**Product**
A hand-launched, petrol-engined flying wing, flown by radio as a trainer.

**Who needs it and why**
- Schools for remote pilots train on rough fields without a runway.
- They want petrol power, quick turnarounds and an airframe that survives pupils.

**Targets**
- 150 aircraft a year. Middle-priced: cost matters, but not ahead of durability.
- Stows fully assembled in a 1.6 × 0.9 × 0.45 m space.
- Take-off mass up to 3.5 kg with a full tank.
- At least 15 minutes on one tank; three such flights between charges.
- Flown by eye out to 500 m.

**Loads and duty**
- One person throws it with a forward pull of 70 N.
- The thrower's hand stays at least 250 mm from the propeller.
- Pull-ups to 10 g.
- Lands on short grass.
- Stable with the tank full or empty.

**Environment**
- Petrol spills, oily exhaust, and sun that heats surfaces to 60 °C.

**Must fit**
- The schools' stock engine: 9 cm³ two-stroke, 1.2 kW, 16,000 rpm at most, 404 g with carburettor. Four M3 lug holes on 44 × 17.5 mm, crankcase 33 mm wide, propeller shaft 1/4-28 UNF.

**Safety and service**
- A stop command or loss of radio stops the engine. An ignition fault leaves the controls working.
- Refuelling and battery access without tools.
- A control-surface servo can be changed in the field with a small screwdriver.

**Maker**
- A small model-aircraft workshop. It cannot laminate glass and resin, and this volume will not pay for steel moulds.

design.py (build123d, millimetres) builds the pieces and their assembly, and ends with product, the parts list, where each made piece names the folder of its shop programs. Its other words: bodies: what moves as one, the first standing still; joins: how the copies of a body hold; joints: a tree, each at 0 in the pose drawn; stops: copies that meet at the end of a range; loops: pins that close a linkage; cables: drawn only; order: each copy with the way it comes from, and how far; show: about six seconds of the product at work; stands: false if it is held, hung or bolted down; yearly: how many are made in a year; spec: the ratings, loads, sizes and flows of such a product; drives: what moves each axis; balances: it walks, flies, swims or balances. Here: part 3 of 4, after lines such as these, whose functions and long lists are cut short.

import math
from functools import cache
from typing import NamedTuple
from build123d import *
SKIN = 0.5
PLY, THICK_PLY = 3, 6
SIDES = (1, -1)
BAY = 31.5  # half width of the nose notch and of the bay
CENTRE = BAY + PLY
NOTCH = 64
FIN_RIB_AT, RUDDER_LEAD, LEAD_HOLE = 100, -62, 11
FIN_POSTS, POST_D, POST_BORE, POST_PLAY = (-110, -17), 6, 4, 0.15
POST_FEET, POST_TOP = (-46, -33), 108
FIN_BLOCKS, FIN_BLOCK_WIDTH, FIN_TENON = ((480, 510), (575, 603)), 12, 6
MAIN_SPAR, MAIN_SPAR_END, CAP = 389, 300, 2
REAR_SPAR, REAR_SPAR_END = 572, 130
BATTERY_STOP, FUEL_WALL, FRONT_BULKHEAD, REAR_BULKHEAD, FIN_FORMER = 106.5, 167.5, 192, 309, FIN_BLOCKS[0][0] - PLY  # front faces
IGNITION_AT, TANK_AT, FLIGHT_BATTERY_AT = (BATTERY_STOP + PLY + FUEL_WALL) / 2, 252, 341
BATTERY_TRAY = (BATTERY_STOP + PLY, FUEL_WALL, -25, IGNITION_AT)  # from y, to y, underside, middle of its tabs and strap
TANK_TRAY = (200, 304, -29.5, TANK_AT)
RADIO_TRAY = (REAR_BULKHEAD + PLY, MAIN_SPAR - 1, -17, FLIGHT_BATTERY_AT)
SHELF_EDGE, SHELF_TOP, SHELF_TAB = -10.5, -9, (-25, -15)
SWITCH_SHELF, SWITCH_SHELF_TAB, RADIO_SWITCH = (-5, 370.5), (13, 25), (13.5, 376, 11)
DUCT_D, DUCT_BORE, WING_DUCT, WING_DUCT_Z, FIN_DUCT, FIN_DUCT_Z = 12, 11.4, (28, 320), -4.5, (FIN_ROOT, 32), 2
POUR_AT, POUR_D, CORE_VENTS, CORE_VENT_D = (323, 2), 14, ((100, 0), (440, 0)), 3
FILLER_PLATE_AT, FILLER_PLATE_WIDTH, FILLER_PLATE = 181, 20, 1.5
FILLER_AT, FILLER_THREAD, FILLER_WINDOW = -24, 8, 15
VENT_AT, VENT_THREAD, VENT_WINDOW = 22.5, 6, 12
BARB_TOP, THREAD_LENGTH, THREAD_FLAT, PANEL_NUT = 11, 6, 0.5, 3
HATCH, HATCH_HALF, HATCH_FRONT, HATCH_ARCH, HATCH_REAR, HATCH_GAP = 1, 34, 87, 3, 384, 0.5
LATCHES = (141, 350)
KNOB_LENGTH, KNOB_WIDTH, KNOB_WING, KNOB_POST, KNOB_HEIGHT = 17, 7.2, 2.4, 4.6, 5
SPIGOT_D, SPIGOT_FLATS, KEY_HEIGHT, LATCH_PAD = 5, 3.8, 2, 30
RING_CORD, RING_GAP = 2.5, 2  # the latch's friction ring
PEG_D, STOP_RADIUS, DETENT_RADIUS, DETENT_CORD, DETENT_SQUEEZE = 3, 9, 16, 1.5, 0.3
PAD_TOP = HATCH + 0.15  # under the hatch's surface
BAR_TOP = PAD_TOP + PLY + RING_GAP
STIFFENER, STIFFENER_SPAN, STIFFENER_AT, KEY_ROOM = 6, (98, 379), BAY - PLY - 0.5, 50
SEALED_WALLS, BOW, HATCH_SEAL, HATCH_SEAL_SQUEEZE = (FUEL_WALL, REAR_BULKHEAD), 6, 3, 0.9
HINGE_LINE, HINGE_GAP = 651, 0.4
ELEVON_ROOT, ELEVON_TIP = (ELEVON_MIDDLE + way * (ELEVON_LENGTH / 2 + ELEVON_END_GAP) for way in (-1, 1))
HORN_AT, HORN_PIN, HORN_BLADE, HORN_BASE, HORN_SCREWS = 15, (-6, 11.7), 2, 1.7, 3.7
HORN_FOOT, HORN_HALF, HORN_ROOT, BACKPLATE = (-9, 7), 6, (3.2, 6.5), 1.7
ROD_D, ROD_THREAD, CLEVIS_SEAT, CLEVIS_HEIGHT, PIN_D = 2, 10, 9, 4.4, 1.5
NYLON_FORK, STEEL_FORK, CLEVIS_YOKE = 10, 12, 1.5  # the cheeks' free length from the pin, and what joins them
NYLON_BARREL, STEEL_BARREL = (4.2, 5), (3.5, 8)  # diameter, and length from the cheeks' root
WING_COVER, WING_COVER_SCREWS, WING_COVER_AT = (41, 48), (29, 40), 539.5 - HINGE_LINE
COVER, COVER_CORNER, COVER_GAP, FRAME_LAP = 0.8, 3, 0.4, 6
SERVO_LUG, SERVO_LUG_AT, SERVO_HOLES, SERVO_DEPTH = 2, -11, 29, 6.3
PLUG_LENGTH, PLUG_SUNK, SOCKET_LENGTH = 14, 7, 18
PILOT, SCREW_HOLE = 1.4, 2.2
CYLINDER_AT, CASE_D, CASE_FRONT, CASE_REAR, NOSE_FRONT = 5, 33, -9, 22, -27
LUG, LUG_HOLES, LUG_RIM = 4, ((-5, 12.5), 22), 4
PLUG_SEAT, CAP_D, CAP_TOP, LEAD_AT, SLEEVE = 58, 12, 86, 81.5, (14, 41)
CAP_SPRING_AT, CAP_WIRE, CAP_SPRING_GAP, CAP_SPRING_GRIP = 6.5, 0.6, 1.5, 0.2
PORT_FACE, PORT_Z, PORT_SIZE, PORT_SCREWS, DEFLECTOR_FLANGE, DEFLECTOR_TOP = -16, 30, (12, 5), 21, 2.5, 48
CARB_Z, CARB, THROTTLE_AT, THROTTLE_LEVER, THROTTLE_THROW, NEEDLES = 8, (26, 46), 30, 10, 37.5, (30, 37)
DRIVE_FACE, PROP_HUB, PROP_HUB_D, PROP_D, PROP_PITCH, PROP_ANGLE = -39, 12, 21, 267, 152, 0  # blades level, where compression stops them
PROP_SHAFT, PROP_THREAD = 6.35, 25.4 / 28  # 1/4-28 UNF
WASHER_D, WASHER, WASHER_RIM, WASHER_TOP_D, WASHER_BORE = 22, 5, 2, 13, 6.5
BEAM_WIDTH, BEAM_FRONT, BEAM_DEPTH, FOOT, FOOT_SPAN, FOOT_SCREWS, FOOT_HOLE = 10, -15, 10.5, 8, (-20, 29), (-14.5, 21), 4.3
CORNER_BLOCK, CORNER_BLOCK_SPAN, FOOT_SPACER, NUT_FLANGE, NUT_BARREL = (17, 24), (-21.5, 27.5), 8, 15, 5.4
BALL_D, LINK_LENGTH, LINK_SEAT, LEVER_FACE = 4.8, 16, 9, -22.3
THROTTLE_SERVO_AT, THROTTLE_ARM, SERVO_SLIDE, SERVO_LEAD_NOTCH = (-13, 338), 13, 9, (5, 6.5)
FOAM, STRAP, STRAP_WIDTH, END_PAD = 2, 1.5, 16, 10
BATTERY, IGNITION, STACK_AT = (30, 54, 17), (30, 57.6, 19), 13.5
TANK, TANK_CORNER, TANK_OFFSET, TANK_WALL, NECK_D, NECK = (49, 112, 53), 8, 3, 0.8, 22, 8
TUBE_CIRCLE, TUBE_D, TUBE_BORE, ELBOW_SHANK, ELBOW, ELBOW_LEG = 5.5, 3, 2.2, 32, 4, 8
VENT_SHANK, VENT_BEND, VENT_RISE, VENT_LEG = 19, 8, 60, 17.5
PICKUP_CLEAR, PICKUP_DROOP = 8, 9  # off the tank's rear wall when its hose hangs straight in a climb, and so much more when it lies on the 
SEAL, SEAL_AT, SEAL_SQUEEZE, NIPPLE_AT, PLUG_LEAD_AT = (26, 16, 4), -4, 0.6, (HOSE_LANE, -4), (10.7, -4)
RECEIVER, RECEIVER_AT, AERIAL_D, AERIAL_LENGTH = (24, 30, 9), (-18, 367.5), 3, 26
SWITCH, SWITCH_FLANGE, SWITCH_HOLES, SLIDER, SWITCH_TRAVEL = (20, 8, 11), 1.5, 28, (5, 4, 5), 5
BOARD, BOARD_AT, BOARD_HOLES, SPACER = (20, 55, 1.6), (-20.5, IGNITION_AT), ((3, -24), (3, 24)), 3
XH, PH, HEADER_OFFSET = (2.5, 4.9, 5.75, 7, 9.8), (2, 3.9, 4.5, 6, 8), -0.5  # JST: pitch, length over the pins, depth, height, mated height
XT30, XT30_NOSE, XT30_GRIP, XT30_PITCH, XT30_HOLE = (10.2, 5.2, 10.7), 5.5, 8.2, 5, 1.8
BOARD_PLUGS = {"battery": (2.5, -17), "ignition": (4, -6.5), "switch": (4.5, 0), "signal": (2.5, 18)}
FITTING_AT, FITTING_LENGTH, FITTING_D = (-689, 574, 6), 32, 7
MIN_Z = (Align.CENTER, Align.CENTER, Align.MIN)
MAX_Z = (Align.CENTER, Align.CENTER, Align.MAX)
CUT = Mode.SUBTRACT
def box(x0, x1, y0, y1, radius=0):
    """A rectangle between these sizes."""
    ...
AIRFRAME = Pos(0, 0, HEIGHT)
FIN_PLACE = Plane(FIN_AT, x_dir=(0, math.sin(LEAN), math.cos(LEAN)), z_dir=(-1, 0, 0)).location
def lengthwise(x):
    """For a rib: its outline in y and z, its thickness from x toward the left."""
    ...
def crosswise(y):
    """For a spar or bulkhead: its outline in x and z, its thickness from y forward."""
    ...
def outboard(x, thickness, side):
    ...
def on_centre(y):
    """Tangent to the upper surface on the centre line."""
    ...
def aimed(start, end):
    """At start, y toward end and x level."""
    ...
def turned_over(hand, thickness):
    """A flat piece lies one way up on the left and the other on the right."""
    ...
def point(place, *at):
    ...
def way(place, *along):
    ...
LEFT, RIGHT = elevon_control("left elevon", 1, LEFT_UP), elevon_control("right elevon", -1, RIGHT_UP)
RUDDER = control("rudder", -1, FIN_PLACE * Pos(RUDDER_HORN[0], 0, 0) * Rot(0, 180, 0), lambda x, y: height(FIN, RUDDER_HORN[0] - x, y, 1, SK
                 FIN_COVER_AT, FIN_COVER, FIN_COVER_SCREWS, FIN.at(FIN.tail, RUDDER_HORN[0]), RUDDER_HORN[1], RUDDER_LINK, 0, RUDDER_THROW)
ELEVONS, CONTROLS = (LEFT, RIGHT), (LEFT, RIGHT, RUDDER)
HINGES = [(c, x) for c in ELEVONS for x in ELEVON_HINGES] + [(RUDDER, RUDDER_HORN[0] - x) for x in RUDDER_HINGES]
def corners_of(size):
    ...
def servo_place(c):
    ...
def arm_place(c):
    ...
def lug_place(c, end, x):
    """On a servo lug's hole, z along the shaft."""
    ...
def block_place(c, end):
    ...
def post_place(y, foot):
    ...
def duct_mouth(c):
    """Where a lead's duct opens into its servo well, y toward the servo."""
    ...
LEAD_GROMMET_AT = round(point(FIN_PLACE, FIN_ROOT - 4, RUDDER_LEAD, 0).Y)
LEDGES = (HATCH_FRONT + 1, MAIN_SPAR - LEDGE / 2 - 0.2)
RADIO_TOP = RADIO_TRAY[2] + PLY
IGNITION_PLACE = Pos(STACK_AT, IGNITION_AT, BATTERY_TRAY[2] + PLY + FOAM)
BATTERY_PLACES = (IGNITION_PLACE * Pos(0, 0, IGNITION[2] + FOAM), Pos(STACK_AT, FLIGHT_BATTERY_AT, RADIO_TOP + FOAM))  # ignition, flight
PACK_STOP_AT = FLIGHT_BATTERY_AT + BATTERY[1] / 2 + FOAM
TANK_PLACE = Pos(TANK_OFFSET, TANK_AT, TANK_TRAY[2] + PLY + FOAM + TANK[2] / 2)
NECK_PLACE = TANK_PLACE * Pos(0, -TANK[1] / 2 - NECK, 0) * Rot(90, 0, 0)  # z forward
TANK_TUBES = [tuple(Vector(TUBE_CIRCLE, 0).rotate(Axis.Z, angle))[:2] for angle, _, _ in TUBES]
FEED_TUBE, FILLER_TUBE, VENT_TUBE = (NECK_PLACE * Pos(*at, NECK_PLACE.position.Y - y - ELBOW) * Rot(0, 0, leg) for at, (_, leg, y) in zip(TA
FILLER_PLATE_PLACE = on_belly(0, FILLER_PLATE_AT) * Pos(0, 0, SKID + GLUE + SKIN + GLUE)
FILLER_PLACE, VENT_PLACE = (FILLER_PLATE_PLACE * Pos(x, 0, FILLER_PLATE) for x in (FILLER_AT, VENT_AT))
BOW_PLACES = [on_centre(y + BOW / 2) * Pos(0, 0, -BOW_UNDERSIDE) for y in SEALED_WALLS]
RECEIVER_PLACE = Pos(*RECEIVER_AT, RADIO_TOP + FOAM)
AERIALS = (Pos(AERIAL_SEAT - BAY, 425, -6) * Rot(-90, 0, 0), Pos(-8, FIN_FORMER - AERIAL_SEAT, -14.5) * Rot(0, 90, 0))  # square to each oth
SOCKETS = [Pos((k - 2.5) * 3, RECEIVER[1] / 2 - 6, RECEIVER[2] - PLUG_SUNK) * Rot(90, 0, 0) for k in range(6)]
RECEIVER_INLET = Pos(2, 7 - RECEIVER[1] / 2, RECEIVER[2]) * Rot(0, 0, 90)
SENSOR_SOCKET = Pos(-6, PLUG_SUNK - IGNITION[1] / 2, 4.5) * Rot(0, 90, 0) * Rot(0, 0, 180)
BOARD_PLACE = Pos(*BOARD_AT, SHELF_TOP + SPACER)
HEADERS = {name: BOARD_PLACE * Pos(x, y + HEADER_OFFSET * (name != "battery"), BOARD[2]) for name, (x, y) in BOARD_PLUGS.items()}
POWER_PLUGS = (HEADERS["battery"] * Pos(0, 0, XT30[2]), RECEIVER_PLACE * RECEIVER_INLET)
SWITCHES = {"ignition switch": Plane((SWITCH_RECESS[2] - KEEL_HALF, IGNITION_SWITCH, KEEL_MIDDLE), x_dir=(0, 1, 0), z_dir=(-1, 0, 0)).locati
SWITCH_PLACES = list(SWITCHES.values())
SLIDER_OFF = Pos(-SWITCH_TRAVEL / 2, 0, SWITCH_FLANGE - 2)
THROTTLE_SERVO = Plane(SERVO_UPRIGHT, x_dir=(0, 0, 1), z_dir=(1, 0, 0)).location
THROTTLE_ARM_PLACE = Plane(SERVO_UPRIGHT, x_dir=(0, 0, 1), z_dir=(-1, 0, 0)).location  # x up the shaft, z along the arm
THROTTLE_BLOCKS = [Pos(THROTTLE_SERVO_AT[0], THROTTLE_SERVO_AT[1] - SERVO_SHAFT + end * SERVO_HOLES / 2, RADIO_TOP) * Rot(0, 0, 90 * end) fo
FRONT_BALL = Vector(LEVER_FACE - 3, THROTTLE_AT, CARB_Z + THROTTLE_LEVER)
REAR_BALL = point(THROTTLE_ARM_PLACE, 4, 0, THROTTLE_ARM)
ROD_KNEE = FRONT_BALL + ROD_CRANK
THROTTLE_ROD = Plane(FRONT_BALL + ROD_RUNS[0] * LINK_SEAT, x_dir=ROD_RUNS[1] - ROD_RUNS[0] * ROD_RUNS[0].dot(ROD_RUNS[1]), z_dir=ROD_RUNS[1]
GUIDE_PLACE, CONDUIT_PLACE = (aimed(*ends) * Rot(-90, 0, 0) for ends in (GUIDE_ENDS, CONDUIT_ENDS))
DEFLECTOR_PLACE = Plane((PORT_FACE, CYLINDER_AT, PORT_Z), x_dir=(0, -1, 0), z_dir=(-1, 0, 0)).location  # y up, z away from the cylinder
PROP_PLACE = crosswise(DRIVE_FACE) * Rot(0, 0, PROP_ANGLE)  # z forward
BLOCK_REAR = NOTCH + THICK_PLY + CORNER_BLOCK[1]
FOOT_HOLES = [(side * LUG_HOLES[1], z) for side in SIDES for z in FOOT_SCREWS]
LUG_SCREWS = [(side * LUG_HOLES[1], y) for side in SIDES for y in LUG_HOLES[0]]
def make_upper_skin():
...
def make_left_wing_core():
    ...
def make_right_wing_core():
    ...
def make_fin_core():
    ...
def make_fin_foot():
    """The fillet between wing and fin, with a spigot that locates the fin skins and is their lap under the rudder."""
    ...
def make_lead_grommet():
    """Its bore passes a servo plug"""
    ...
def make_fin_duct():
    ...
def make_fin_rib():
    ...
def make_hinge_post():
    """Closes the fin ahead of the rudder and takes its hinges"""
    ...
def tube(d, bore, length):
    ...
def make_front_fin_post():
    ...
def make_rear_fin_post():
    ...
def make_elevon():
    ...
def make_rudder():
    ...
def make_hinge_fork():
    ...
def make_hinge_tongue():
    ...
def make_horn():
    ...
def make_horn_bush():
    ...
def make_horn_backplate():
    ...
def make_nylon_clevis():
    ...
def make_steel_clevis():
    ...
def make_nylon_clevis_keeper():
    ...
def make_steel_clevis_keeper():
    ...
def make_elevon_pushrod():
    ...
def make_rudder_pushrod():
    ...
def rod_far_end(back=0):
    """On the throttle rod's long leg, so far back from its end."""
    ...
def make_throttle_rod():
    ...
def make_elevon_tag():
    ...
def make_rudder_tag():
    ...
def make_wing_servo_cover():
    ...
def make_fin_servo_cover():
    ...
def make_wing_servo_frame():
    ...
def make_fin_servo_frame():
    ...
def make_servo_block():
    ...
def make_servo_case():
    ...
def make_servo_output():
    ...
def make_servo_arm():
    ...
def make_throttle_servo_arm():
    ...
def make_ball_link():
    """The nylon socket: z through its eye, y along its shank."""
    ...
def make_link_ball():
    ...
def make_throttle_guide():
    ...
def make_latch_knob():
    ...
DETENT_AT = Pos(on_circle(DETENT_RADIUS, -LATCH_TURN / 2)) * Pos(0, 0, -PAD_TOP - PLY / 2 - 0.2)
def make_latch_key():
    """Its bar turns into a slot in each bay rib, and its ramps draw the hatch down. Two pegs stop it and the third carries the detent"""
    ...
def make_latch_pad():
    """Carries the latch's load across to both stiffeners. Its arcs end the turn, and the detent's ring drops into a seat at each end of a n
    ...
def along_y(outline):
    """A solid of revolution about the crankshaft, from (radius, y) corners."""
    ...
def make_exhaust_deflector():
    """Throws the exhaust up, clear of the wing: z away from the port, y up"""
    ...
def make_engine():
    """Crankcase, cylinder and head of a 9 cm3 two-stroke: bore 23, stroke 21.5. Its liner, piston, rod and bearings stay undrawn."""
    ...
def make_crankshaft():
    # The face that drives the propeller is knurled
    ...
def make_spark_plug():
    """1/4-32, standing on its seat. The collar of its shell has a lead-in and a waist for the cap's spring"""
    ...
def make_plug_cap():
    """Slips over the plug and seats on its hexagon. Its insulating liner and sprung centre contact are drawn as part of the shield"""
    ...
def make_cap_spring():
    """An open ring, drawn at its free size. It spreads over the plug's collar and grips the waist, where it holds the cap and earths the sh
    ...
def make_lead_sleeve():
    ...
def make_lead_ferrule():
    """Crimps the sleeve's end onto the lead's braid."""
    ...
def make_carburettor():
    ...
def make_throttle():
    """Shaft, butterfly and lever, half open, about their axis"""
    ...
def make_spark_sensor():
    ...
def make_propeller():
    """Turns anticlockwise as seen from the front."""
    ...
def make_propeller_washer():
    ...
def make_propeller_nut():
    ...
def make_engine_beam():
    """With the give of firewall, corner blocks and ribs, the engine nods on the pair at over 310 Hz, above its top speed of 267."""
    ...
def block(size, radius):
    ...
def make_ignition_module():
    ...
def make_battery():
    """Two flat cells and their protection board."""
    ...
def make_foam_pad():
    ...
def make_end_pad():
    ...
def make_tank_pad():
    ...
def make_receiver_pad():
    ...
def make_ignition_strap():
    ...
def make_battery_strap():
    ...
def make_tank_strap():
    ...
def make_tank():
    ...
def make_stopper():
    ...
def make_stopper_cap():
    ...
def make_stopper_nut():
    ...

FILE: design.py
def tank_tube(shank, *inside):
    """From the start of its elbow: out toward x, and back through the stopper, where more edges may follow."""
    with BuildPart() as brass:
        with BuildLine(Plane.XZ) as elbow:
            Line((ELBOW + ELBOW_LEG, ELBOW), (ELBOW, ELBOW))
            JernArc((ELBOW, ELBOW), (-1, 0), ELBOW, 90)
            Line((0, 0), (0, -shank))
        with BuildSketch(Plane.YZ.offset(ELBOW + ELBOW_LEG)):
            with Locations((0, ELBOW)):
                Circle(TUBE_D / 2)
                Circle(TUBE_BORE / 2, mode=CUT)
        sweep(path=Wire([*elbow.edges(), *inside]))
    return brass.part


def make_tank_elbow():
    return tank_tube(ELBOW_SHANK)


def make_vent_tube():
    """Inside the tank it is bent up to the roof, so that the tank fills before it overflows."""
    rise = math.radians(VENT_RISE)
    knee = Vector(0, -VENT_BEND * (1 - math.cos(rise)), -VENT_SHANK - VENT_BEND * math.sin(rise))
    with BuildLine() as riser:
        bend = TangentArc((0, 0, -VENT_SHANK), knee, tangent=(0, 0, -1))
        Line(knee, knee + (bend % 1) * VENT_LEG)
    return tank_tube(VENT_SHANK, *riser.edges())


def make_pickup():
    with BuildPart() as pickup:
        add(along_y([(0.9, -16), (1.5, -16), (1.5, -11), (4, -10), (4.5, -4), (3, 0), (0.9, 0)]))
    return pickup.part


def belly_fitting(thread_d):
    """A barb on a flange, z up from the face that bears on the filler plate. It goes in from the bay with its hose wired on, and is nutted from outside."""
    flange = thread_d / 2 + 2.5
    with BuildPart() as fitting:
        with BuildSketch(Plane.XZ):
            Polygon((0, 0), (flange, 0), (flange, 2), (1.3, 2), (1.3, BARB_TOP - 3), (1.6, BARB_TOP - 3), (1.2, BARB_TOP), (0, BARB_TOP), align=None)
        revolve(axis=Axis.Z)
        extrude(flatted_outline(thread_d, 0), amount=THREAD_LENGTH, dir=(0, 0, -1))
        Hole(0.9)
    return fitting.part


def make_filler_valve():
    """Opens only to the pump's nozzle."""
    return belly_fitting(FILLER_THREAD)


def make_filler_nut():
    return hex_nut(FILLER_THREAD, 11, PANEL_NUT)


def make_vent_nipple():
    return belly_fitting(VENT_THREAD)


def make_vent_nut():
    return hex_nut(VENT_THREAD, 8, PANEL_NUT)


def make_receiver():
    with BuildPart() as receiver:
        add(block(RECEIVER, 1))
        with Locations(*SOCKETS):
            add(plug_body(-0.03), mode=CUT)
        with BuildSketch(Plane(RECEIVER_INLET)):
            add(xt30_outline(-1.43))
        extrude(amount=-XT30_NOSE, mode=CUT)
    return receiver.part


def make_aerial():
    with BuildPart() as sleeve:
        Cylinder(AERIAL_D / 2, AERIAL_LENGTH, align=MIN_Z)
    return sleeve.part


def plug_body(play):
    """Three pins at 2.54."""
    with BuildPart() as plug:
        with BuildSketch(Plane.XZ) as outline:
            Rectangle(2.6 + play, 7.8 + play)
            chamfer(outline.vertices().group_by(Axis.X)[0], 0.6)
        extrude(amount=-PLUG_LENGTH)
    return plug.part


def make_servo_plug():
    return plug_body(0)


def make_servo_socket():
    """Ends an extension lead. It sticks in its duct's mouth, and pulls out with the plug."""
    with BuildPart() as socket:
        with BuildSketch(Plane.XZ):
            Circle(DUCT_BORE / 2 + 0.02)
            Rectangle(4.2, DUCT_D, mode=Mode.INTERSECT)
        extrude(amount=SOCKET_LENGTH)
        with Locations((0, -PLUG_SUNK - 2, 0)):
            add(plug_body(-0.03), mode=CUT)
    return socket.part


def make_switch():
    """z out from the face that its flange lies on."""
    with BuildPart() as switch:
        Box(*SWITCH, align=MAX_Z)
        with BuildSketch():
            RectangleRounded(SWITCH_HOLES + 6, SWITCH[1] + 2, 2)
            with GridLocations(SWITCH_HOLES, 0, 2, 1):
                Circle(SCREW_HOLE / 2, mode=CUT)
        extrude(amount=SWITCH_FLANGE)
        with Locations((0, 0, SWITCH_FLANGE)):
            Box(SLIDER[0] + SWITCH_TRAVEL, SLIDER[1] + 0.1, 2, align=MAX_Z, mode=CUT)
    return switch.part


def make_switch_slider():
    return block(SLIDER, 0.5)


def jst_nose(series, pins, play):
    """The section of a JST plug, with its key."""
    pitch, ends, depth, _, _ = series
    with BuildSketch() as outline:
        Rectangle(pitch * (pins - 1) + ends - 1.6 + play, depth - 1.65 + play)
        add(box(-0.5, 0.5, 0, depth / 2 - 0.4))
    return outline.sketch


def jst_header(series, pins):
    pitch, ends, depth, tall, _ = series
    with BuildPart() as header:
        Box(pitch * (pins - 1) + ends, depth, tall, align=MIN_Z)
        with BuildSketch(Plane.XY.offset(tall)):
            add(jst_nose(series, pins, -0.03))
        extrude(amount=2 - tall, mode=CUT)
    return header.part


def jst_plug(series, pins):
    pitch, ends, depth, _, mated = series
    with BuildPart() as plug:
        with BuildSketch(Plane.XY.offset(mated)):
            add(jst_nose(series, pins, 0))
        extrude(amount=2 - mated)
        with Locations((0, 0, mated)):
            Box(pitch * (pins - 1) + ends - 0.1, depth - 0.05, 1, align=MAX_Z)
    return plug.part


def make_ignition_header():
    return jst_header(XH, 2)


def make_ignition_plug():
    return jst_plug(XH, 2)


def make_signal_header():
    return jst_header(XH, 3)


def make_signal_plug():
    return jst_plug(XH, 3)


def make_switch_header():
    return jst_header(PH, 2)


def make_switch_plug():
    return jst_plug(PH, 2)


def xt30_outline(grow):
    """XT30: its chamfered end, toward -x, is its key and its minus pole."""
    with BuildSketch() as outline:
        Rectangle(XT30[0] + grow, XT30[1] + grow)
        chamfer(outline.vertices().group_by(Axis.X)[0], 1.4 + 0.3 * grow)
    return outline.sketch


def make_battery_plug():
    with BuildPart() as plug:
        extrude(xt30_outline(0), amount=XT30_GRIP)
        extrude(xt30_outline(-1.4), amount=-XT30_NOSE)
    return plug.part


def make_battery_socket():
    with BuildPart() as socket:
        extrude(xt30_outline(0), amount=XT30[2])
        with BuildSketch(Plane.XY.offset(XT30[2])):
            add(xt30_outline(-1.43))
        extrude(amount=-XT30_NOSE, mode=CUT)
    return socket.part


def make_cut_off_board():
    with BuildPart() as board:
        with BuildSketch():
            RectangleRounded(BOARD[0], BOARD[1], 2)
            with Locations(*BOARD_HOLES):
                Circle(SCREW_HOLE / 2, mode=CUT)
            with Locations(BOARD_PLUGS["battery"]):
                with GridLocations(XT30_PITCH, 0, 2, 1):
                    Circle(XT30_HOLE / 2, mode=CUT)
        extrude(amount=BOARD[2])
    return board.part


def make_board_spacer():
    return tube(4.5, SCREW_HOLE, SPACER)


# ---------------------------------------------------------------- standard parts


def cap_screw(d, length, head_d, key):
    with BuildPart() as screw:
        Cylinder(head_d / 2, d, align=MIN_Z)
        chamfer(screw.edges().sort_by(Axis.Z)[-1], d / 10)
        Cylinder(d / 2, length, align=MAX_Z)
        with BuildSketch(Plane.XY.offset(d)):
            RegularPolygon(key / 2, 6, major_radius=False)
        extrude(amount=-0.55 * d, mode=CUT)
    return screw.part


def pan_screw(d, length, head_d, head, point_length=0):
    with BuildPart() as screw:
        Cylinder(head_d / 2, head, align=MIN_Z)
        fillet(screw.edges().sort_by(Axis.Z)[-1], head / 2)
        Cylinder(d / 2, length - point_length, align=MAX_Z)
        if point_length:
            with Locations((0, 0, -length)):
                Cone(d / 10, d / 2, point_length, align=MIN_Z)
        with BuildSketch(Plane.XY.offset(head)):
            Rectangle(d, d / 4)
            Rectangle(d / 4, d)
        extrude(amount=-0.55 * head, mode=CUT)
    return screw.part


def hex_nut(d, flats, tall):
    with BuildPart() as nut:
        with BuildSketch():
            RegularPolygon(flats / 2, 6, major_radius=False)
        extrude(amount=tall)
        Hole(d / 2)
    return nut.part


def make_foot_screw():
    return cap_screw(4, 40, 7, 3)


def make_lug_screw():
    return cap_screw(3, 12, 5.5, 2.5)


def make_deflector_screw():
    return cap_screw(3, 8, 5.5, 2.5)


def make_blind_nut():
    with BuildPart() as nut:
        Cylinder(NUT_FLANGE / 2, 1, align=MAX_Z)
        Cylinder(NUT_BARREL / 2, 5, align=MIN_Z)
        Hole(2)
    return nut.part


def make_tapping_screw():
    return pan_screw(2, 8, 3.8, 1.66, 1.6)


def make_long_tapping_screw():
    return pan_screw(2, 10, 3.8, 1.66, 1.6)


def make_arm_screw():
    return pan_screw(2, 6, 4, 1.6)


def make_elevon_horn_screw():
    return pan_screw(2, 10, 4, 1.6)


def make_rudder_horn_screw():
    return pan_screw(2, 14, 4, 1.6)


def make_ball_screw():
    return pan_screw(2, 8, 4, 1.6)

def make_stopper_screw():
    return pan_screw(3, 16, 5.6, 1.6)


def make_small_nut():
    return hex_nut(2, 4, 1.6)


def make_friction_ring():
    with BuildPart() as ring:
        Torus((SPIGOT_D + RING_CORD) / 2, RING_CORD / 2)
    return ring.part


def make_detent_ring():
    with BuildPart() as ring:
        Torus((PEG_D + DETENT_CORD) / 2, DETENT_CORD / 2)
    return ring.part


DOWN = Rot(180, 0, 0)
SHAFT = Rot(0, 90, 0)  # turns z onto x
FRONT_LINK = aimed(FRONT_BALL, ROD_KNEE) * Rot(0, -90, 0)
REAR_LINK = aimed(REAR_BALL, ROD_KNEE)
FRONT_BALL_PLACE, REAR_BALL_PLACE = Pos(FRONT_BALL) * Rot(0, -90, 0), Pos(REAR_BALL)
UNDER_PLATE = Pos(0, 0, -FILLER_PLATE - PANEL_NUT)
PICKUP_AT = (TANK_OFFSET + TANK_TUBES[0][0], TANK_AT + TANK[1] / 2 - TANK_WALL - PICKUP_CLEAR - PICKUP_DROOP, TANK_PLACE.position.Z - TANK[2] / 2 + TANK_WALL + 4.5)
TAGS = [c.rod * Pos(0, along, 0) * Rot(0, roll, 0) for c, along, roll in ((LEFT, 72, 85), (RIGHT, 68, 20), (RUDDER, 21, 90))]
SERVO_PLUGS = [*(RECEIVER_PLACE * socket for socket in SOCKETS), IGNITION_PLACE * SENSOR_SOCKET, *(duct_mouth(c) * Pos(0, -PLUG_SUNK - 2, 0) for c in CONTROLS)]
SERVO_PLACES, ARM_PLACES = [*map(servo_place, CONTROLS), THROTTLE_SERVO], [*map(arm_place, CONTROLS), THROTTLE_ARM_PLACE]

if __name__ == "__main__":
    A = AIRFRAME
    bay_rib, rail, end_rib, hinge_spar, ledge, duct = make_bay_rib(), make_hatch_rail(), make_end_rib(), make_hinge_spar(), make_hatch_ledge(), make_wing_duct()
    elevon, fork, tongue, horn, backplate, bush = make_elevon(), make_hinge_fork(), make_hinge_tongue(), make_horn(), make_horn_backplate(), make_horn_bush()
    wing_cover, wing_frame, servo_block = make_wing_servo_cover(), make_wing_servo_frame(), make_servo_block()
    servo_case, output, arm, socket = make_servo_case(), make_servo_output(), make_servo_arm(), make_servo_socket()
    nylon_clevis, steel_clevis, nylon_keeper, steel_keeper = make_nylon_clevis(), make_steel_clevis(), make_nylon_clevis_keeper(), make_steel_clevis_keeper()
    pushrod, tag, link, ball = make_elevon_pushrod(), make_elevon_tag(), make_ball_link(), make_link_ball()
    screw, long_screw, arm_screw, nut = make_tapping_screw(), make_long_tapping_screw(), make_arm_screw(), make_small_nut()
    elevon_horn_screw, rudder_horn_screw, ball_screw = make_elevon_horn_screw(), make_rudder_horn_screw(), make_ball_screw()
    knob, key, pad, ring, detent, stiffener = make_latch_knob(), make_latch_key(), make_latch_pad(), make_friction_ring(), make_detent_ring(), make_hatch_stiffener()
    beam, blind_nut, foot_screw, lug_screw, deflector_screw = make_engine_beam(), make_blind_nut(), make_foot_screw(), make_lug_screw(), make_deflector_screw()
    plug, spacer, foam_pad, end_pad, elbow = make_servo_plug(), make_board_spacer(), make_foam_pad(), make_end_pad(), make_tank_elbow()
    battery, battery_plug, switch, slider, aerial = make_battery(), make_battery_plug(), make_switch(), make_switch_slider(), make_aerial()
    corner_block, foot_spacer, pour_plug, bow, hatch_seal = make_corner_block(), make_foot_spacer(), make_pour_plug(), make_hatch_bow(), make_hatch_seal()
    assembly = Compound(children=[
        A * make_lower_skin(),  # Lower skin-1
        A * make_upper_skin(),  # Upper skin-1
        A * make_belly_strip(),  # Belly strip-1
        A * make_keel(),  # Keel-1
        A * make_left_wing_core(),  # Left wing core-1
        A * make_right_wing_core(),  # Right wing core-1
        A * make_left_wing_seam(),  # Left wing seam-1
        A * make_right_wing_seam(),  # Right wing seam-1
        A * make_tail_seam(),  # Tail seam-1
        A * make_left_servo_well(),  # Left servo well-1
        A * make_right_servo_well(),  # Right servo well-1
        A * Pos(FITTING_AT) * make_tip_fitting(),  # Tip fitting-1
        *[A * outboard(BAY, PLY, s) * bay_rib for s in SIDES],  # Bay rib
        *[A * outboard(BAY, PLY, s) * Pos(POUR_AT) * pour_plug for s in SIDES],  # Pour plug
        *[A * outboard(CENTRE, PLY, s) * rail for s in SIDES],  # Hatch rail
        *[A * outboard(x, PLY, s) * end_rib for s in SIDES for x in (ELEVON_ROOT - PLY, ELEVON_TIP)],  # End rib
        *[A * outboard(WING_DUCT[0], WING_DUCT[1] - WING_DUCT[0], s) * Pos(HINGE_LINE + WING_COVER_AT, WING_DUCT_Z) * duct for s in SIDES],  # Wing duct
        A * crosswise(MAIN_SPAR + PLY) * make_main_spar(),  # Main spar-1
        A * crosswise(MAIN_SPAR + PLY) * make_upper_spar_cap(),  # Upper spar cap-1
        A * crosswise(MAIN_SPAR + PLY) * make_lower_spar_cap(),  # Lower spar cap-1
        A * crosswise(REAR_SPAR + PLY) * make_rear_spar(),  # Rear spar-1
        *[A * c.hinge * hinge_spar for c in ELEVONS],  # Hinge spar
        A * crosswise(NOTCH + THICK_PLY) * make_firewall(),  # Firewall-1
        *[A * crosswise(NOTCH + THICK_PLY) * Pos(x, z) * foot_spacer for x, z in FOOT_HOLES],  # Foot spacer
        *[A * crosswise(BLOCK_REAR) * turned_over(s, CORNER_BLOCK[1]) * corner_block for s in SIDES],  # Corner block
        *[A * crosswise(BLOCK_REAR) * Pos(x, z) * blind_nut for x, z in FOOT_HOLES],  # Blind nut
        A * crosswise(NOTCH + SEAL[2]) * make_firewall_seal(),  # Firewall seal-1
        A * crosswise(BATTERY_STOP + PLY) * make_battery_stop(),  # Battery stop-1
        A * crosswise(FUEL_WALL + PLY) * make_fuel_wall(),  # Fuel wall-1
        A * CONDUIT_PLACE * make_hose_conduit(),  # Hose conduit-1
        A * FILLER_PLATE_PLACE * make_filler_plate(),  # Filler plate-1
        A * Pos(0, 0, SHELF_TOP - THICK_PLY) * make_board_shelf(),  # Board shelf-1
        A * crosswise(FRONT_BULKHEAD + PLY) * make_front_bulkhead(),  # Front bulkhead-1
        A * crosswise(REAR_BULKHEAD + PLY) * make_rear_bulkhead(),  # Rear bulkhead-1
        A * tray_place(BATTERY_TRAY) * make_battery_tray(),  # Battery tray-1
        A * tray_place(TANK_TRAY) * make_tank_tray(),  # Tank tray-1
        A * tray_place(RADIO_TRAY) * make_radio_tray(),  # Radio tray-1
        A * crosswise(PACK_STOP_AT + PLY) * make_pack_stop(),  # Pack stop-1
        A * Pos(0, 0, RADIO_SWITCH[2] - THICK_PLY) * make_switch_shelf(),  # Switch shelf-1
        A * crosswise(FIN_FORMER + PLY) * make_fin_former(),  # Fin former-1
        *[A * on_centre(y) * Pos(0, 0, -HATCH - PLY) * ledge for y in LEDGES],  # Hatch ledge
        A * lengthwise(-FIN_BLOCK_WIDTH / 2) * make_front_fin_block(),  # Front fin block-1
        A * lengthwise(-FIN_BLOCK_WIDTH / 2) * make_rear_fin_block(),  # Rear fin block-1
        A * make_hatch(),  # Hatch-1
        *[A * outboard(STIFFENER_AT, PLY, s) * stiffener for s in SIDES],  # Hatch stiffener
        *[A * place * bow for place in BOW_PLACES],  # Hatch bow
        *[A * place * Pos(0, 0, -HATCH_SEAL) * hatch_seal for place in BOW_PLACES],  # Hatch seal
        *[A * on_centre(y) * knob for y in LATCHES],  # Latch knob
        *[A * on_centre(y) * Pos(0, 0, -PAD_TOP - PLY) * pad for y in LATCHES],  # Latch pad
        *[A * on_centre(y) * Pos(0, 0, RING_GAP / 2 - BAR_TOP) * ring for y in LATCHES],  # Friction ring
        *[A * on_centre(y) * key for y in LATCHES],  # Latch key
        *[A * on_centre(y) * DETENT_AT * detent for y in LATCHES],  # Detent ring
        *[A * on_centre(y) * Pos(0, 0, KNOB_HEIGHT) * screw for y in LATCHES],  # Latch screw
        A * on_centre(LEAD_GROMMET_AT) * Pos(0, 0, -SKIN / 2) * make_lead_grommet(),  # Lead grommet-1
        A * FIN_PLACE * make_left_fin_skin(),  # Left fin skin-1
        A * FIN_PLACE * make_right_fin_skin(),  # Right fin skin-1
        A * FIN_PLACE * make_fin_foot(),  # Fin foot-1
        A * FIN_PLACE * make_fin_core(),  # Fin core-1
        A * FIN_PLACE * make_fin_seam(),  # Fin seam-1
        A * FIN_PLACE * make_fin_servo_well(),  # Fin servo well-1
        A * FIN_PLACE * lengthwise(FIN_DUCT[0]) * Pos(RUDDER_LEAD, FIN_DUCT_Z) * make_fin_duct(),  # Fin duct-1
        A * FIN_PLACE * lengthwise(FIN_RIB_AT) * make_fin_rib(),  # Fin rib-1
        A * FIN_PLACE * Pos(0, -HINGE_GAP - THICK_PLY, 0) * Rot(-90, 0, 0) * make_hinge_post(),  # Hinge post-1
        A * post_place(FIN_POSTS[0], POST_FEET[0]) * make_front_fin_post(),  # Front fin post-1
        A * post_place(FIN_POSTS[1], POST_FEET[1]) * make_rear_fin_post(),  # Rear fin post-1
        *[A * c.surface * elevon for c in ELEVONS],  # Elevon
        A * FIN_PLACE * make_rudder(),  # Rudder-1
        *[A * c.hinge * Pos(x, 0, 0) * fork for c, x in HINGES],  # Hinge fork
        *[A * c.surface * Pos(x, 0, 0) * tongue for c, x in HINGES],  # Hinge tongue
        *[A * c.horn * horn for c in CONTROLS],  # Horn
        *[A * c.horn * Pos(-HORN_BLADE / 2, *HORN_PIN) * SHAFT * bush for c in CONTROLS],  # Horn bush
        *[A * c.backplate * backplate for c in CONTROLS],  # Horn backplate
        *[A * c.horn * Pos(s * HORN_SCREWS, 0, HORN_BASE) * elevon_horn_screw for c in ELEVONS for s in SIDES],  # Elevon horn screw, thread lock
        *[A * RUDDER.horn * Pos(s * HORN_SCREWS, 0, HORN_BASE) * rudder_horn_screw for s in SIDES],  # Rudder horn screw, thread lock
        *[A * c.backplate * Pos(-s * HORN_SCREWS, 0, BACKPLATE) * nut for c in CONTROLS for s in SIDES],  # Horn nut
        *[A * c.seat * Pos(0, 0, -THICK_PLY) * turned_over(c.hand, THICK_PLY) * wing_frame for c in ELEVONS],  # Wing servo frame
        A * RUDDER.seat * Pos(0, 0, -THICK_PLY) * turned_over(RUDDER.hand, THICK_PLY) * make_fin_servo_frame(),  # Fin servo frame-1
        *[A * c.seat * turned_over(c.hand, COVER) * wing_cover for c in ELEVONS],  # Wing servo cover
        A * RUDDER.seat * turned_over(RUDDER.hand, COVER) * make_fin_servo_cover(),  # Fin servo cover-1
        *[A * c.seat * Pos(x, y, COVER) * screw for c in CONTROLS for x, y in corners_of(c.screws)],  # Cover screw
        *[A * place * servo_block for place in (*(block_place(c, end) for c in CONTROLS for end in SIDES), *THROTTLE_BLOCKS)],  # Servo block
        *[A * place * servo_case for place in SERVO_PLACES],  # Servo case
        *[A * place * output for place in ARM_PLACES],  # Servo output
        *[A * place * screw for place in (*(lug_place(c, end, SERVO_LUG_AT + SERVO_LUG) for c in CONTROLS for end in SIDES), *(at * Pos(0, 0, THICK_PLY + SERVO_LUG) for at in THROTTLE_BLOCKS))],  # Servo screw
        *[A * arm_place(c) * arm for c in ELEVONS],  # Servo arm
        A * arm_place(RUDDER) * arm,  # Rudder servo arm-1
        *[A * place * Pos(HORN_BLADE / 2, 0, 0) * SHAFT * arm_screw for place in ARM_PLACES],  # Arm screw, thread lock
        *[A * duct_mouth(c) * socket for c in CONTROLS],  # Servo socket
        *[A * c.rod * Pos(0, CLEVIS_SEAT, 0) * pushrod for c in ELEVONS],  # Elevon pushrod
        A * RUDDER.rod * Pos(0, CLEVIS_SEAT, 0) * make_rudder_pushrod(),  # Rudder pushrod-1
        *[A * c.rod * nylon_clevis for c in CONTROLS],  # Nylon clevis
        *[A * c.rod * Pos(0, c.link, 0) * DOWN * steel_clevis for c in CONTROLS],  # Steel clevis
        *[A * c.rod * nylon_keeper for c in CONTROLS],  # Nylon clevis keeper
        *[A * c.rod * Pos(0, c.link, 0) * DOWN * steel_keeper for c in CONTROLS],  # Steel clevis keeper
        *[A * place * tag for place in TAGS[:2]],  # Elevon tag
        A * TAGS[2] * make_rudder_tag(),  # Rudder tag-1
        *[A * lengthwise(s * LUG_HOLES[1] - BEAM_WIDTH / 2) * beam for s in SIDES],  # Engine beam
        *[A * crosswise(NOTCH - FOOT) * Pos(x, z) * foot_screw for x, z in FOOT_HOLES],  # Foot screw, thread lock
        A * make_engine(),  # Engine-1
        A * make_crankshaft(),  # Crankshaft-1
        A * make_carburettor(),  # Carburettor-1
        A * Pos(0, THROTTLE_AT, CARB_Z) * make_throttle(),  # Throttle-1
        A * Pos(0, CYLINDER_AT, PLUG_SEAT) * make_spark_plug(),  # Spark plug-1
        A * make_spark_sensor(),  # Hall sensor-1
        A * Pos(0, CYLINDER_AT, PLUG_SEAT) * make_plug_cap(),  # Plug cap-1
        A * Pos(0, CYLINDER_AT, PLUG_SEAT + CAP_SPRING_AT) * make_cap_spring(),  # Cap spring-1
        A * Pos(0, SLEEVE[0], LEAD_AT) * make_lead_sleeve(),  # Lead sleeve-1
        A * crosswise(SLEEVE[1]) * Pos(0, LEAD_AT) * make_lead_ferrule(),  # Lead ferrule-1
        *[A * Pos(x, y, LUG) * lug_screw for x, y in LUG_SCREWS],  # Lug screw, thread lock
        A * DEFLECTOR_PLACE * make_exhaust_deflector(),  # Exhaust deflector-1
        *[A * DEFLECTOR_PLACE * Pos(s * PORT_SCREWS / 2, 0, DEFLECTOR_FLANGE) * deflector_screw for s in SIDES],  # Deflector screw, thread lock
        A * PROP_PLACE * make_propeller(),  # Propeller-1
        A * PROP_PLACE * Pos(0, 0, PROP_HUB) * make_propeller_washer(),  # Propeller washer-1
        A * PROP_PLACE * Pos(0, 0, PROP_HUB + WASHER) * make_propeller_nut(),  # Propeller nut-1
        A * GUIDE_PLACE * make_throttle_guide(),  # Throttle guide-1
        A * THROTTLE_ROD * make_throttle_rod(),  # Throttle rod-1
        *[A * place * link for place in (FRONT_LINK, REAR_LINK)],  # Ball link
        *[A * place * Pos(0, LINK_LENGTH, 0) * Rot(-90, 0, 0) * nut for place in (FRONT_LINK, REAR_LINK)],  # Rod nut
        *[A * place * ball for place in (FRONT_BALL_PLACE, REAR_BALL_PLACE)],  # Link ball
        *[A * place * Pos(0, 0, 1.8) * ball_screw for place in (FRONT_BALL_PLACE, REAR_BALL_PLACE)],  # Ball screw, thread lock
        A * THROTTLE_ARM_PLACE * make_throttle_servo_arm(),  # Throttle servo arm-1
        *[A * place * Pos(0, 0, -FOAM) * foam_pad for place in (IGNITION_PLACE, *BATTERY_PLACES)],  # Foam pad
        A * IGNITION_PLACE * make_ignition_module(),  # Ignition module-1
        *[A * place * battery for place in BATTERY_PLACES],  # Battery
        *[A * place * Pos(0, end * BATTERY[1] / 2, END_PAD / 2) * Rot(-90 * end, 0, 0) * end_pad for place in BATTERY_PLACES for end in SIDES],  # End pad
        A * Pos(STACK_AT, IGNITION_AT, BATTERY_TRAY[2]) * make_ignition_strap(),  # Ignition strap-1
        A * Pos(STACK_AT, FLIGHT_BATTERY_AT, RADIO_TRAY[2]) * make_battery_strap(),  # Battery strap-1
        A * Pos(TANK_OFFSET, TANK_AT, TANK_TRAY[2] + PLY) * make_tank_pad(),  # Tank pad-1
        A * TANK_PLACE * make_tank(),  # Fuel tank-1
        A * NECK_PLACE * Pos(0, 0, -NECK) * make_stopper(),  # Stopper-1
        A * NECK_PLACE * make_stopper_cap(),  # Stopper cap-1
        A * NECK_PLACE * Pos(0, 0, -NECK - 3) * make_stopper_nut(),  # Stopper nut-1
        A * NECK_PLACE * Pos(0, 0, 1.5) * make_stopper_screw(),  # Stopper screw-1
        *[A * place * elbow for place in (FEED_TUBE, FILLER_TUBE)],  # Tank elbow
        A * VENT_TUBE * make_vent_tube(),  # Vent tube-1
        A * Pos(PICKUP_AT) * make_pickup(),  # Fuel pickup-1
        A * FILLER_PLACE * make_filler_valve(),  # Filler valve-1
        A * FILLER_PLACE * UNDER_PLATE * make_filler_nut(),  # Filler nut-1
        A * VENT_PLACE * make_vent_nipple(),  # Vent nipple-1
        A * VENT_PLACE * UNDER_PLATE * make_vent_nut(),  # Vent nut-1
        A * Pos(TANK_OFFSET, TANK_AT, TANK_TRAY[2]) * make_tank_strap(),  # Tank strap-1
        A * Pos(*RECEIVER_AT, RADIO_TOP) * make_receiver_pad(),  # Receiver pad-1
        A * RECEIVER_PLACE * make_receiver(),  # Receiver-1
        *[A * place * aerial for place in AERIALS],  # Aerial
        *[A * place * plug for place in SERVO_PLUGS],  # Servo plug
        *[A * place * switch for place in SWITCH_PLACES],  # Switch
        *[A * place * SLIDER_OFF * slider for place in SWITCH_PLACES],  # Switch slider
        *[A * place * Pos(s * SWITCH_HOLES / 2, 0, SWITCH_FLANGE) * screw for place in SWITCH_PLACES for s in SIDES],  # Switch screw
        *[A * place * battery_plug for place in POWER_PLUGS],  # Battery plug
        A * BOARD_PLACE * make_cut_off_board(),  # Cut-off board-1
        A * HEADERS["battery"] * make_battery_socket(),  # Battery socket-1
        A * HEADERS["ignition"] * make_ignition_header(),  # Ignition header-1
        A * HEADERS["ignition"] * make_ignition_plug(),  # Ignition plug-1
        A * HEADERS["switch"] * make_switch_header(),  # Switch header-1
        A * HEADERS["switch"] * make_switch_plug(),  # Switch plug-1
        A * HEADERS["signal"] * make_signal_header(),  # Signal header-1
        A * HEADERS["signal"] * make_signal_plug(),  # Signal plug-1
        *[A * Pos(x, y, SHELF_TOP) * spacer for x, y in BOARD_SCREWS],  # Board spacer
        *[A * Pos(x, y, SHELF_TOP + SPACER + BOARD[2]) * long_screw for x, y in BOARD_SCREWS],  # Board screw
    ])


# ---------------------------------------------------------------- product


def made(name, material, finish):
    return {name: {"folder": name.lower().replace(" ", "_").replace("-", "_"), "material": material, "finish": finish}}


def bought(what, finish=None, material=None, grams=None, **more):
    return {key: value for key, value in dict(bought=what, finish=finish, material=material, grams=grams, **more).items() if value is not None}


def thread(male, d, pitch, start, end):
    return {"male": male, "d": d, "pitch": pitch, "from": list(start), "to": list(end)}


def copies(name, *numbers):
    return [f"{name}-{k}" for k in numbers]


def both(name):
    return copies(name, 1, 2)


def world(place, *at):
    return [round(v, 3) for v in point(AIRFRAME * place, *at)]


def heading(place, *along):
    return [round(v, 6) for v in way(place, *along)]


def put(names, source=None, travel=30):
    step = {"put": [names] if isinstance(names, str) else names}
    return step | {"from": list(source), "travel": travel} if source else step


def group(name, *steps):
    return {"group": name, "steps": list(steps)}


def glued(one, *others):
    return [[one, other, "glue"] for other in others]


def lead(d, finish, *corners, bend=None):
    """A cable on the airframe along straight runs, each corner bent to a little over three diameters."""
    corners = [Vector(c) for c in corners]
    runs = [(b - a).normalized() for a, b in zip(corners, corners[1:])]
    marks = [(corners[0], runs[0])]
    for corner, before, after in zip(corners[1:], runs, runs[1:]):
        reach = (bend or 3.3 * d) * math.tan(math.radians(before.get_angle(after)) / 2)
        marks += [(corner - before * reach, before), (corner + after * reach, after)]
    marks.append((corners[-1], runs[-1]))
    marks = [m for m, n in zip(marks, marks[1:]) if (n[0] - m[0]).dot(m[1]) > 0.5] + marks[-1:]
    return {"d": d, "finish": finish, "through": [["airframe", world(Pos(at)), [round(v, 4) for v in along]] for at, along in marks]}


def ribbon(d, colours, across, *corners, pitch=XH[0]):
    """Cores side by side, which start at the pins of a plug."""
    corners = [Vector(c) for c in corners]
    runs, sides = [(b - a).normalized() for a, b in zip(corners, corners[1:])], [Vector(across)]
    for before, after in zip(runs, runs[1:]):
        sides.append(sides[-1] - (before + after) * sides[-1].dot(after) / (1 + before.dot(after)))
    steps = [sides[0] * pitch, *((a + b) * d / (1 + a.dot(b)) for a, b in zip(sides, sides[1:])), sides[-1] * d]
    return [lead(d, f"{colour} plastic", *(corner + step * (k - (len(colours) - 1) / 2) for corner, step in zip(corners, steps))) for k, colour in enumerate(colours)]


UP, BELOW, FRONT, AFT, PORT, STARBOARD = (0, 0, 1), (0, 0, -1), (0, -1, 0), (0, 1, 0), (1, 0, 0), (-1, 0, 0)
FIN_UP, ROD_FRONT = heading(FIN_PLACE, 1, 0, 0), heading(FRONT_LINK, 0, 1, 0)
ENGINE = "two-stroke petrol motor, 9 cm3, 1.2 kW, with carburettor, spark plug and Hall sensor"
SERVO = "metal-gear servo 23 x 12 x 27, 0.38 N m and 400 deg/s at 6.4 V, 1.3 A stalled, with potentiometer"
SLIDE_SWITCH = "sealed slide switch 30 V 3 A with detent and lead"
FUEL_TANK = "fuel tank 260 ml with petrol stopper, three tubes and felt filter pickup"
CORE = "two-part polyurethane resin, poured; it rises to a rigid, petrol-proof foam of 32 kg/m3"
SEAM_PASTE = "epoxy resin thickened with microballoons, 0.6 g/cm3, laid as a bead on primed ASA"
CAP_AND_BOOT = "shielded spark plug cap 1/4-32 with boot"
HINGE, BALL_LINK = "pinned nylon hinge point 2.4 mm", "nylon ball link M2 with 4.8 mm ball"
NYLON_CLEVIS, STEEL_CLEVIS = "nylon snap clevis M2 with moulded pin and keeper", "spring-steel solder clevis 2 mm with riveted pin and keeper"

PLYWOOD = ("Bay rib", "Hatch rail", "End rib", "Main spar", "Rear spar", "Firewall", "Battery stop", "Fuel wall", "Front bulkhead", "Rear bulkhead", "Fin former", "Battery tray", "Tank tray", "Radio tray", "Pack stop",
           "Board shelf", "Hatch ledge", "Hatch stiffener", "Front fin block", "Rear fin block", "Latch pad", "Fin rib", "Hinge post", "Wing servo frame", "Fin servo frame", "Servo block",
           "Pour plug", "Switch shelf", "Hatch bow")
WHITE, RED = "#e9e6e2 paint", "#b3170f paint"

pieces = {}
for name in PLYWOOD:
    pieces |= made(name, "plywood", "walnut" if name in ("Bay rib", "Firewall") else "plywood")
for name, material, finish in (
    ("Upper skin", "ASA", WHITE), ("Lower skin", "ASA", RED), ("Hatch", "ASA", WHITE), ("Left fin skin", "ASA", RED), ("Right fin skin", "ASA", RED), ("Belly strip", "ASA", RED),
    ("Wing servo cover", "aluminium 5052-H32", WHITE), ("Fin servo cover", "aluminium 5052-H32", RED), ("Elevon", "cedar", WHITE), ("Rudder", "cedar", RED), ("Hinge spar", "spruce", "spruce"),
    ("Fin foot", "PA12", WHITE), ("Keel", "PA12", RED), ("Tip fitting", "PA12", "dark grey plastic"), ("Horn", "PA12", "grey plastic"), ("Horn backplate", "PA12", "grey plastic"), ("Latch knob", "PA12", "black plastic"),
    ("Latch key", "PA12", "black plastic"), ("Engine beam", "aluminium 6061-T6", "black anodised"), ("Propeller washer", "aluminium 6061-T6", "aluminium"),
    ("Elevon pushrod", "stainless steel 304", "stainless steel"), ("Rudder pushrod", "stainless steel 304", "stainless steel"), ("Throttle rod", "stainless steel 304", "stainless steel"),
    ("Foam pad", "foam", "dark grey foam"), ("End pad", "foam", "dark grey foam"), ("Tank pad", "foam", "dark grey foam"), ("Receiver pad", "foam", "dark grey foam"),
    ("Left servo well", "PA12", "white plastic"), ("Right servo well", "PA12", "white plastic"), ("Fin servo well", "PA12", "white plastic"),
    ("Corner block", "beech", "beech"), ("Filler plate", "aluminium 5052-H32", "aluminium"), ("Hatch seal", "foam", "dark grey foam"),
    ("Firewall seal", "rubber NBR", "black rubber"), ("Cut-off board", "FR4", "green plastic"),
):
    pieces |= made(name, material, finish)
for name in ("Elevon pushrod", "Rudder pushrod", "Throttle rod"):
    pieces[name]["threads"] = [thread(True, ROD_D, 0.4, (0, 0, 0), (0, ROD_THREAD, 0))]
pieces["Throttle rod"]["threads"].append(thread(True, ROD_D, 0.4, rod_far_end(), rod_far_end(ROD_THREAD)))
pieces |= {
    # The engine weighs 404 g as sold; the grams of its undrawn inside are counted with its case
    "Engine": bought(ENGINE, "#9a9fa1 paint", "aluminium A380", 297, threads=[thread(False, 3, 0.5, *(point(DEFLECTOR_PLACE, s * PORT_SCREWS / 2, 0, z) for z in (0, -7))) for s in SIDES]),
    "Crankshaft": bought(ENGINE, "steel", "steel", 40, threads=[thread(True, PROP_SHAFT, PROP_THREAD, (0, DRIVE_FACE - PROP_HUB, 0), (0, DRIVE_FACE - PROP_HUB - WASHER - 6.5, 0))]),
    "Carburettor": bought(ENGINE, "aluminium", "aluminium A380", 54),
    "Throttle": bought(ENGINE, "brass", "brass", 6, threads=[thread(False, 2, 0.4, (LEVER_FACE, 0, THROTTLE_LEVER), (LEVER_FACE + 3, 0, THROTTLE_LEVER))]),
    "Spark plug": bought(ENGINE, "steel", "steel", 7),
    "Hall sensor": bought(ENGINE, "black plastic", "PA6", 0.5),
    "Exhaust deflector": bought("the engine maker's exhaust deflector with gasket, holes 21 apart", "#6f7375 paint", "aluminium A380", 4),
    "Plug cap": bought(CAP_AND_BOOT, "chrome", "stainless steel 304", 14),
    "Cap spring": bought(CAP_AND_BOOT, "stainless steel", "stainless spring steel 301", 0.05, flexible=True),
    "Lead sleeve": bought(CAP_AND_BOOT, "black rubber", "silicone", 2),
    "Lead ferrule": bought(CAP_AND_BOOT, "stainless steel", "stainless steel 304", 0.3),
    "Ignition module": bought("CDI ignition module 4.8 to 8.4 V, 0.6 A", "aluminium", "aluminium", 75),
    "Propeller": bought("propeller 10.5 x 6 in, glass-filled nylon", "#2b2b2e plastic", "PA6-GF30", 28),
    "Propeller nut": bought("dome nut 1/4-28 UNF", "blackened steel", "steel", 4, threads=[thread(False, PROP_SHAFT, PROP_THREAD, (0, 0, 0), (0, 0, 7.5))]),
    "Left wing core": bought(CORE, "#e8dfb5 plastic", "resin", 243.4), "Right wing core": bought(CORE, "#e8dfb5 plastic", "resin", 243.4), "Fin core": bought(CORE, "#e8dfb5 plastic", "resin", 12),
    "Left wing seam": bought(SEAM_PASTE, "#d9d2c0 plastic", "resin", 16.5), "Right wing seam": bought(SEAM_PASTE, "#d9d2c0 plastic", "resin", 16.5),
    "Tail seam": bought(SEAM_PASTE, "#d9d2c0 plastic", "resin", 1.1), "Fin seam": bought(SEAM_PASTE, "#d9d2c0 plastic", "resin", 5.1),
    "Wing duct": bought("PETG tube 12 x 0.3, 292 long", "white plastic", "PETG", 4.1),
    "Fin duct": bought("PETG tube 12 x 0.3, 51 long", "white plastic", "PETG", 0.7),
    "Servo case": bought(SERVO, "black plastic", "PA6-GF30", 18),
    "Servo output": bought(SERVO, "brass", "brass", 1, threads=[thread(False, 2, 0.4, (0, 0, 0), (-7, 0, 0))]),
    "Servo arm": bought("arm 19 mm for a 4 mm spline", "black plastic", "PA6-GF30", 0.5),
    "Rudder servo arm": bought("arm 19 mm for a 4 mm spline", "light grey plastic", "PA6-GF30", 0.5),
    "Throttle servo arm": bought("arm 13 mm for a 4 mm spline, tapped M2", "aluminium", "aluminium", 0.7, threads=[thread(False, 2, 0.4, (1, 0, THROTTLE_ARM), (-1, 0, THROTTLE_ARM))]),
    "Lead grommet": bought("rubber grommet, 8.5 bore for an 11 hole", "black rubber", "rubber", 0.4),
    # The hinge's steel pin is drawn as part of its fork
    "Hinge fork": bought(HINGE, "white plastic", "PA6", 0.1),
    "Hinge tongue": bought(HINGE, "white plastic", "PA6", 0.1),
    "Nylon clevis": bought(NYLON_CLEVIS, "black plastic", "PA6", 0.3, flexible=True, threads=[thread(False, ROD_D, 0.4, (0, NYLON_FORK + NYLON_BARREL[1], 0), (0, NYLON_FORK, 0))]),
    "Nylon clevis keeper": bought(NYLON_CLEVIS, "black rubber", "silicone", 0.05),
    "Steel clevis": bought(STEEL_CLEVIS, "zinc steel", "spring steel", 1, flexible=True),
    "Steel clevis keeper": bought(STEEL_CLEVIS, "grey rubber", "silicone", 0.05),
    "Horn bush": bought("brass tube 2.5 x 0.45, 2 long", "brass", "brass", 0.05),
    "Elevon tag": bought("slip-on flag marker for 2 mm wire, 10 long", "#ddd3bd plastic", "PET", 0.08),
    "Rudder tag": bought("slip-on flag marker for 2 mm wire, 20 long", "#ddd3bd plastic", "PET", 0.12),
    "Ball link": bought(BALL_LINK, "black plastic", "PA6", 0.3, threads=[thread(False, ROD_D, 0.4, (0, LINK_LENGTH, 0), (0, LINK_SEAT - 1.5, 0))]),
    "Link ball": bought(BALL_LINK, "brass", "brass", 0.4),
    "Throttle guide": bought("nylon guide tube 6 x 0.5", "yellow plastic", "PA6", 2.4),
    "Hose conduit": bought("nylon tube 6 x 0.5, 108 long", "yellow plastic", "PA6", 1),
    # Both spar caps come straight, and are sprung onto the web's edge as they are glued
    "Upper spar cap": bought("pultruded carbon strip 3 x 2, upper", "black plastic", "carbon fibre", 5.6),
    "Lower spar cap": bought("pultruded carbon strip 3 x 2, lower", "black plastic", "carbon fibre", 5.6),
    "Front fin post": bought("carbon tube 6 x 1, 154 long", "black plastic", "carbon fibre", 3.8),
    "Rear fin post": bought("carbon tube 6 x 1, 141 long", "black plastic", "carbon fibre", 3.5),
    "Foot spacer": bought("aluminium spacer 8 x 4.3 x 6", "aluminium", "aluminium", 0.6),
    "Blind nut": bought("blind nut M4, flange 15", "zinc steel", "steel", 1.7, threads=[thread(False, 4, 0.7, (0, 0, 5), (0, 0, -1))]),
    "Fuel tank": bought(FUEL_TANK, "white plastic", "HDPE", 26),
    "Stopper": bought(FUEL_TANK, "black rubber", "rubber FKM", 4),
    "Stopper cap": bought(FUEL_TANK, "aluminium", "aluminium", 1.5),
    "Stopper nut": bought(FUEL_TANK, "aluminium", "aluminium", 1.5),
    "Stopper screw": bought(FUEL_TANK, "stainless steel", "stainless steel 304", 1.3),
    "Tank elbow": bought(FUEL_TANK, "brass", "brass", 1.3),
    "Vent tube": bought(FUEL_TANK, "brass", "brass", 1.6),
    "Fuel pickup": bought(FUEL_TANK, "brass", "brass", 5),
    "Filler valve": bought("self-closing petrol filler valve M8 x 0.75 with flat and barb", "aluminium", "aluminium", 2, threads=[thread(True, FILLER_THREAD, 0.75, (0, 0, -0.5), (0, 0, -THREAD_LENGTH))]),
    "Filler nut": bought("serrated panel nut M8 x 0.75", "aluminium", "aluminium", 0.4, threads=[thread(False, FILLER_THREAD, 0.75, (0, 0, 0), (0, 0, PANEL_NUT))]),
    "Vent nipple": bought("bulkhead nipple M6 x 0.75 with flat and barb", "aluminium", "aluminium", 1, threads=[thread(True, VENT_THREAD, 0.75, (0, 0, -0.5), (0, 0, -THREAD_LENGTH))]),
    "Vent nut": bought("serrated panel nut M6 x 0.75", "aluminium", "aluminium", 0.2, threads=[thread(False, VENT_THREAD, 0.75, (0, 0, 0), (0, 0, PANEL_NUT))]),
    "Tank strap": bought("hook-and-loop strap 16 x 250", "black fabric", "fabric", 2),
    "Ignition strap": bought("hook-and-loop strap 16 x 200", "black fabric", "fabric", 1.6),
    "Battery strap": bought("hook-and-loop strap 16 x 150", "black fabric", "fabric", 1.2),
    "Battery": bought("LiFePO4 battery pack 6.4 V 1.1 Ah, 11 A, with protection board (cuts at 12 A), thermistor and balancer", "#2d62a8 plastic", "PVC", 62),
    "Receiver": bought("radio receiver 2.4 GHz with gyro and telemetry, five outputs, 0.1 A, 15 A servo bus, XT30 inlet and fail-on electronic switch", "dark grey plastic", "ABS", 12),
    "Aerial": bought("2.4 GHz sleeve antenna with coaxial lead and plug", "brass", "brass", 0.6),
    "Servo plug": bought("keyed servo plug, three pins at 2.54, 3 A", "black plastic", "PA6", 0.4),
    "Servo socket": bought("servo socket with lock, three pins at 2.54, 3 A", "black plastic", "PA6", 0.7),
    "Switch": bought(SLIDE_SWITCH, "black plastic", "PA6", 5.7),
    "Switch slider": bought(SLIDE_SWITCH, "black plastic", "PA6", 0.2),
    "Battery plug": bought("XT30 plug, two pins, 15 A", "yellow plastic", "PA6", 1),
    "Battery socket": bought("XT30 board socket, two pins, 15 A", "yellow plastic", "PA6", 0.9),
    "Ignition header": bought("JST XH header, two pins, 3 A", "white plastic", "PA6", 0.3),
    "Ignition plug": bought("JST XH plug, two pins, 3 A", "white plastic", "PA6", 0.3),
    "Signal header": bought("JST XH header, three pins, 3 A", "white plastic", "PA6", 0.4),
    "Signal plug": bought("JST XH plug, three pins, 3 A", "white plastic", "PA6", 0.4),
    "Switch header": bought("JST PH header, two pins, 2 A", "white plastic", "PA6", 0.2),
    "Switch plug": bought("JST PH plug, two pins, 2 A", "white plastic", "PA6", 0.15),
    "Board spacer": bought("nylon spacer 4.5 x 2.2 x 3", "white plastic", "PA6", 0.1),
    "Foot screw, thread lock": bought("ISO4762 M4x40"), "Lug screw, thread lock": bought("ISO4762 M3x12"), "Deflector screw, thread lock": bought("ISO4762 M3x8"),
    "Cover screw": bought("TAPPING 2x8", "blackened steel"), "Servo screw": bought("TAPPING 2x8"), "Switch screw": bought("TAPPING 2x8"), "Latch screw": bought("TAPPING 2x8", "blackened steel"),
    "Board screw": bought("TAPPING 2x10"),
    "Arm screw, thread lock": bought("ISO7045 M2x6"), "Ball screw, thread lock": bought("ISO7045 M2x8"), "Elevon horn screw, thread lock": bought("ISO7045 M2x10"), "Rudder horn screw, thread lock": bought("ISO7045 M2x14"),
    "Horn nut": bought("ISO4032 M2"), "Rod nut": bought("ISO4032 M2"),
    "Friction ring": bought(f"ORING {SPIGOT_D}x{RING_CORD}"), "Detent ring": bought(f"ORING {PEG_D}x{DETENT_CORD}"),
}

BAY_WALLS = ["Battery stop-1", "Fuel wall-1", "Front bulkhead-1", "Rear bulkhead-1"]
TRAYS = ["Battery tray-1", "Tank tray-1", "Radio tray-1"]
WING_CORES = ["Left wing core-1", "Right wing core-1"]
WING_SEAMS, WING_WELLS = ["Left wing seam-1", "Right wing seam-1", "Tail seam-1"], ["Left servo well-1", "Right servo well-1"]
HATCH_INSIDE = [*both("Latch pad"), *both("Hatch stiffener"), *both("Hatch bow")]
BOARD_HEADERS, BOARD_LEADS = ["Battery socket-1", "Ignition header-1", "Switch header-1", "Signal header-1"], ["Battery plug-1", "Ignition plug-1", "Switch plug-1", "Signal plug-1"]
RECEIVER_PLUGS = copies("Servo plug", 1, 2, 3, 4, 5, 6)
FIN_INSIDE = ["Fin foot-1", "Fin rib-1", "Hinge post-1", "Fin core-1", "Fin seam-1", "Fin servo well-1"]
FIN_POST_COPIES = ["Front fin post-1", "Rear fin post-1"]
ENGINE_PARTS = ["Engine-1", "Crankshaft-1", "Carburettor-1", "Throttle-1", "Spark plug-1", "Hall sensor-1"]

bodies = {
    "airframe": [],
    "propeller": ["Crankshaft-1", "Propeller-1", "Propeller washer-1", "Propeller nut-1"],
    "throttle": ["Throttle-1", "Link ball-1", "Ball screw, thread lock-1"],
    "throttle arm": ["Servo output-4", "Throttle servo arm-1", "Arm screw, thread lock-4", "Link ball-2", "Ball screw, thread lock-2"],
    "throttle rod": ["Throttle rod-1", *both("Ball link"), *both("Rod nut")],
    "hatch": ["Hatch-1", *HATCH_INSIDE, *both("Hatch seal")],
    **{name: [f"Switch slider-{k}"] for k, name in enumerate(SWITCHES, 1)},
}
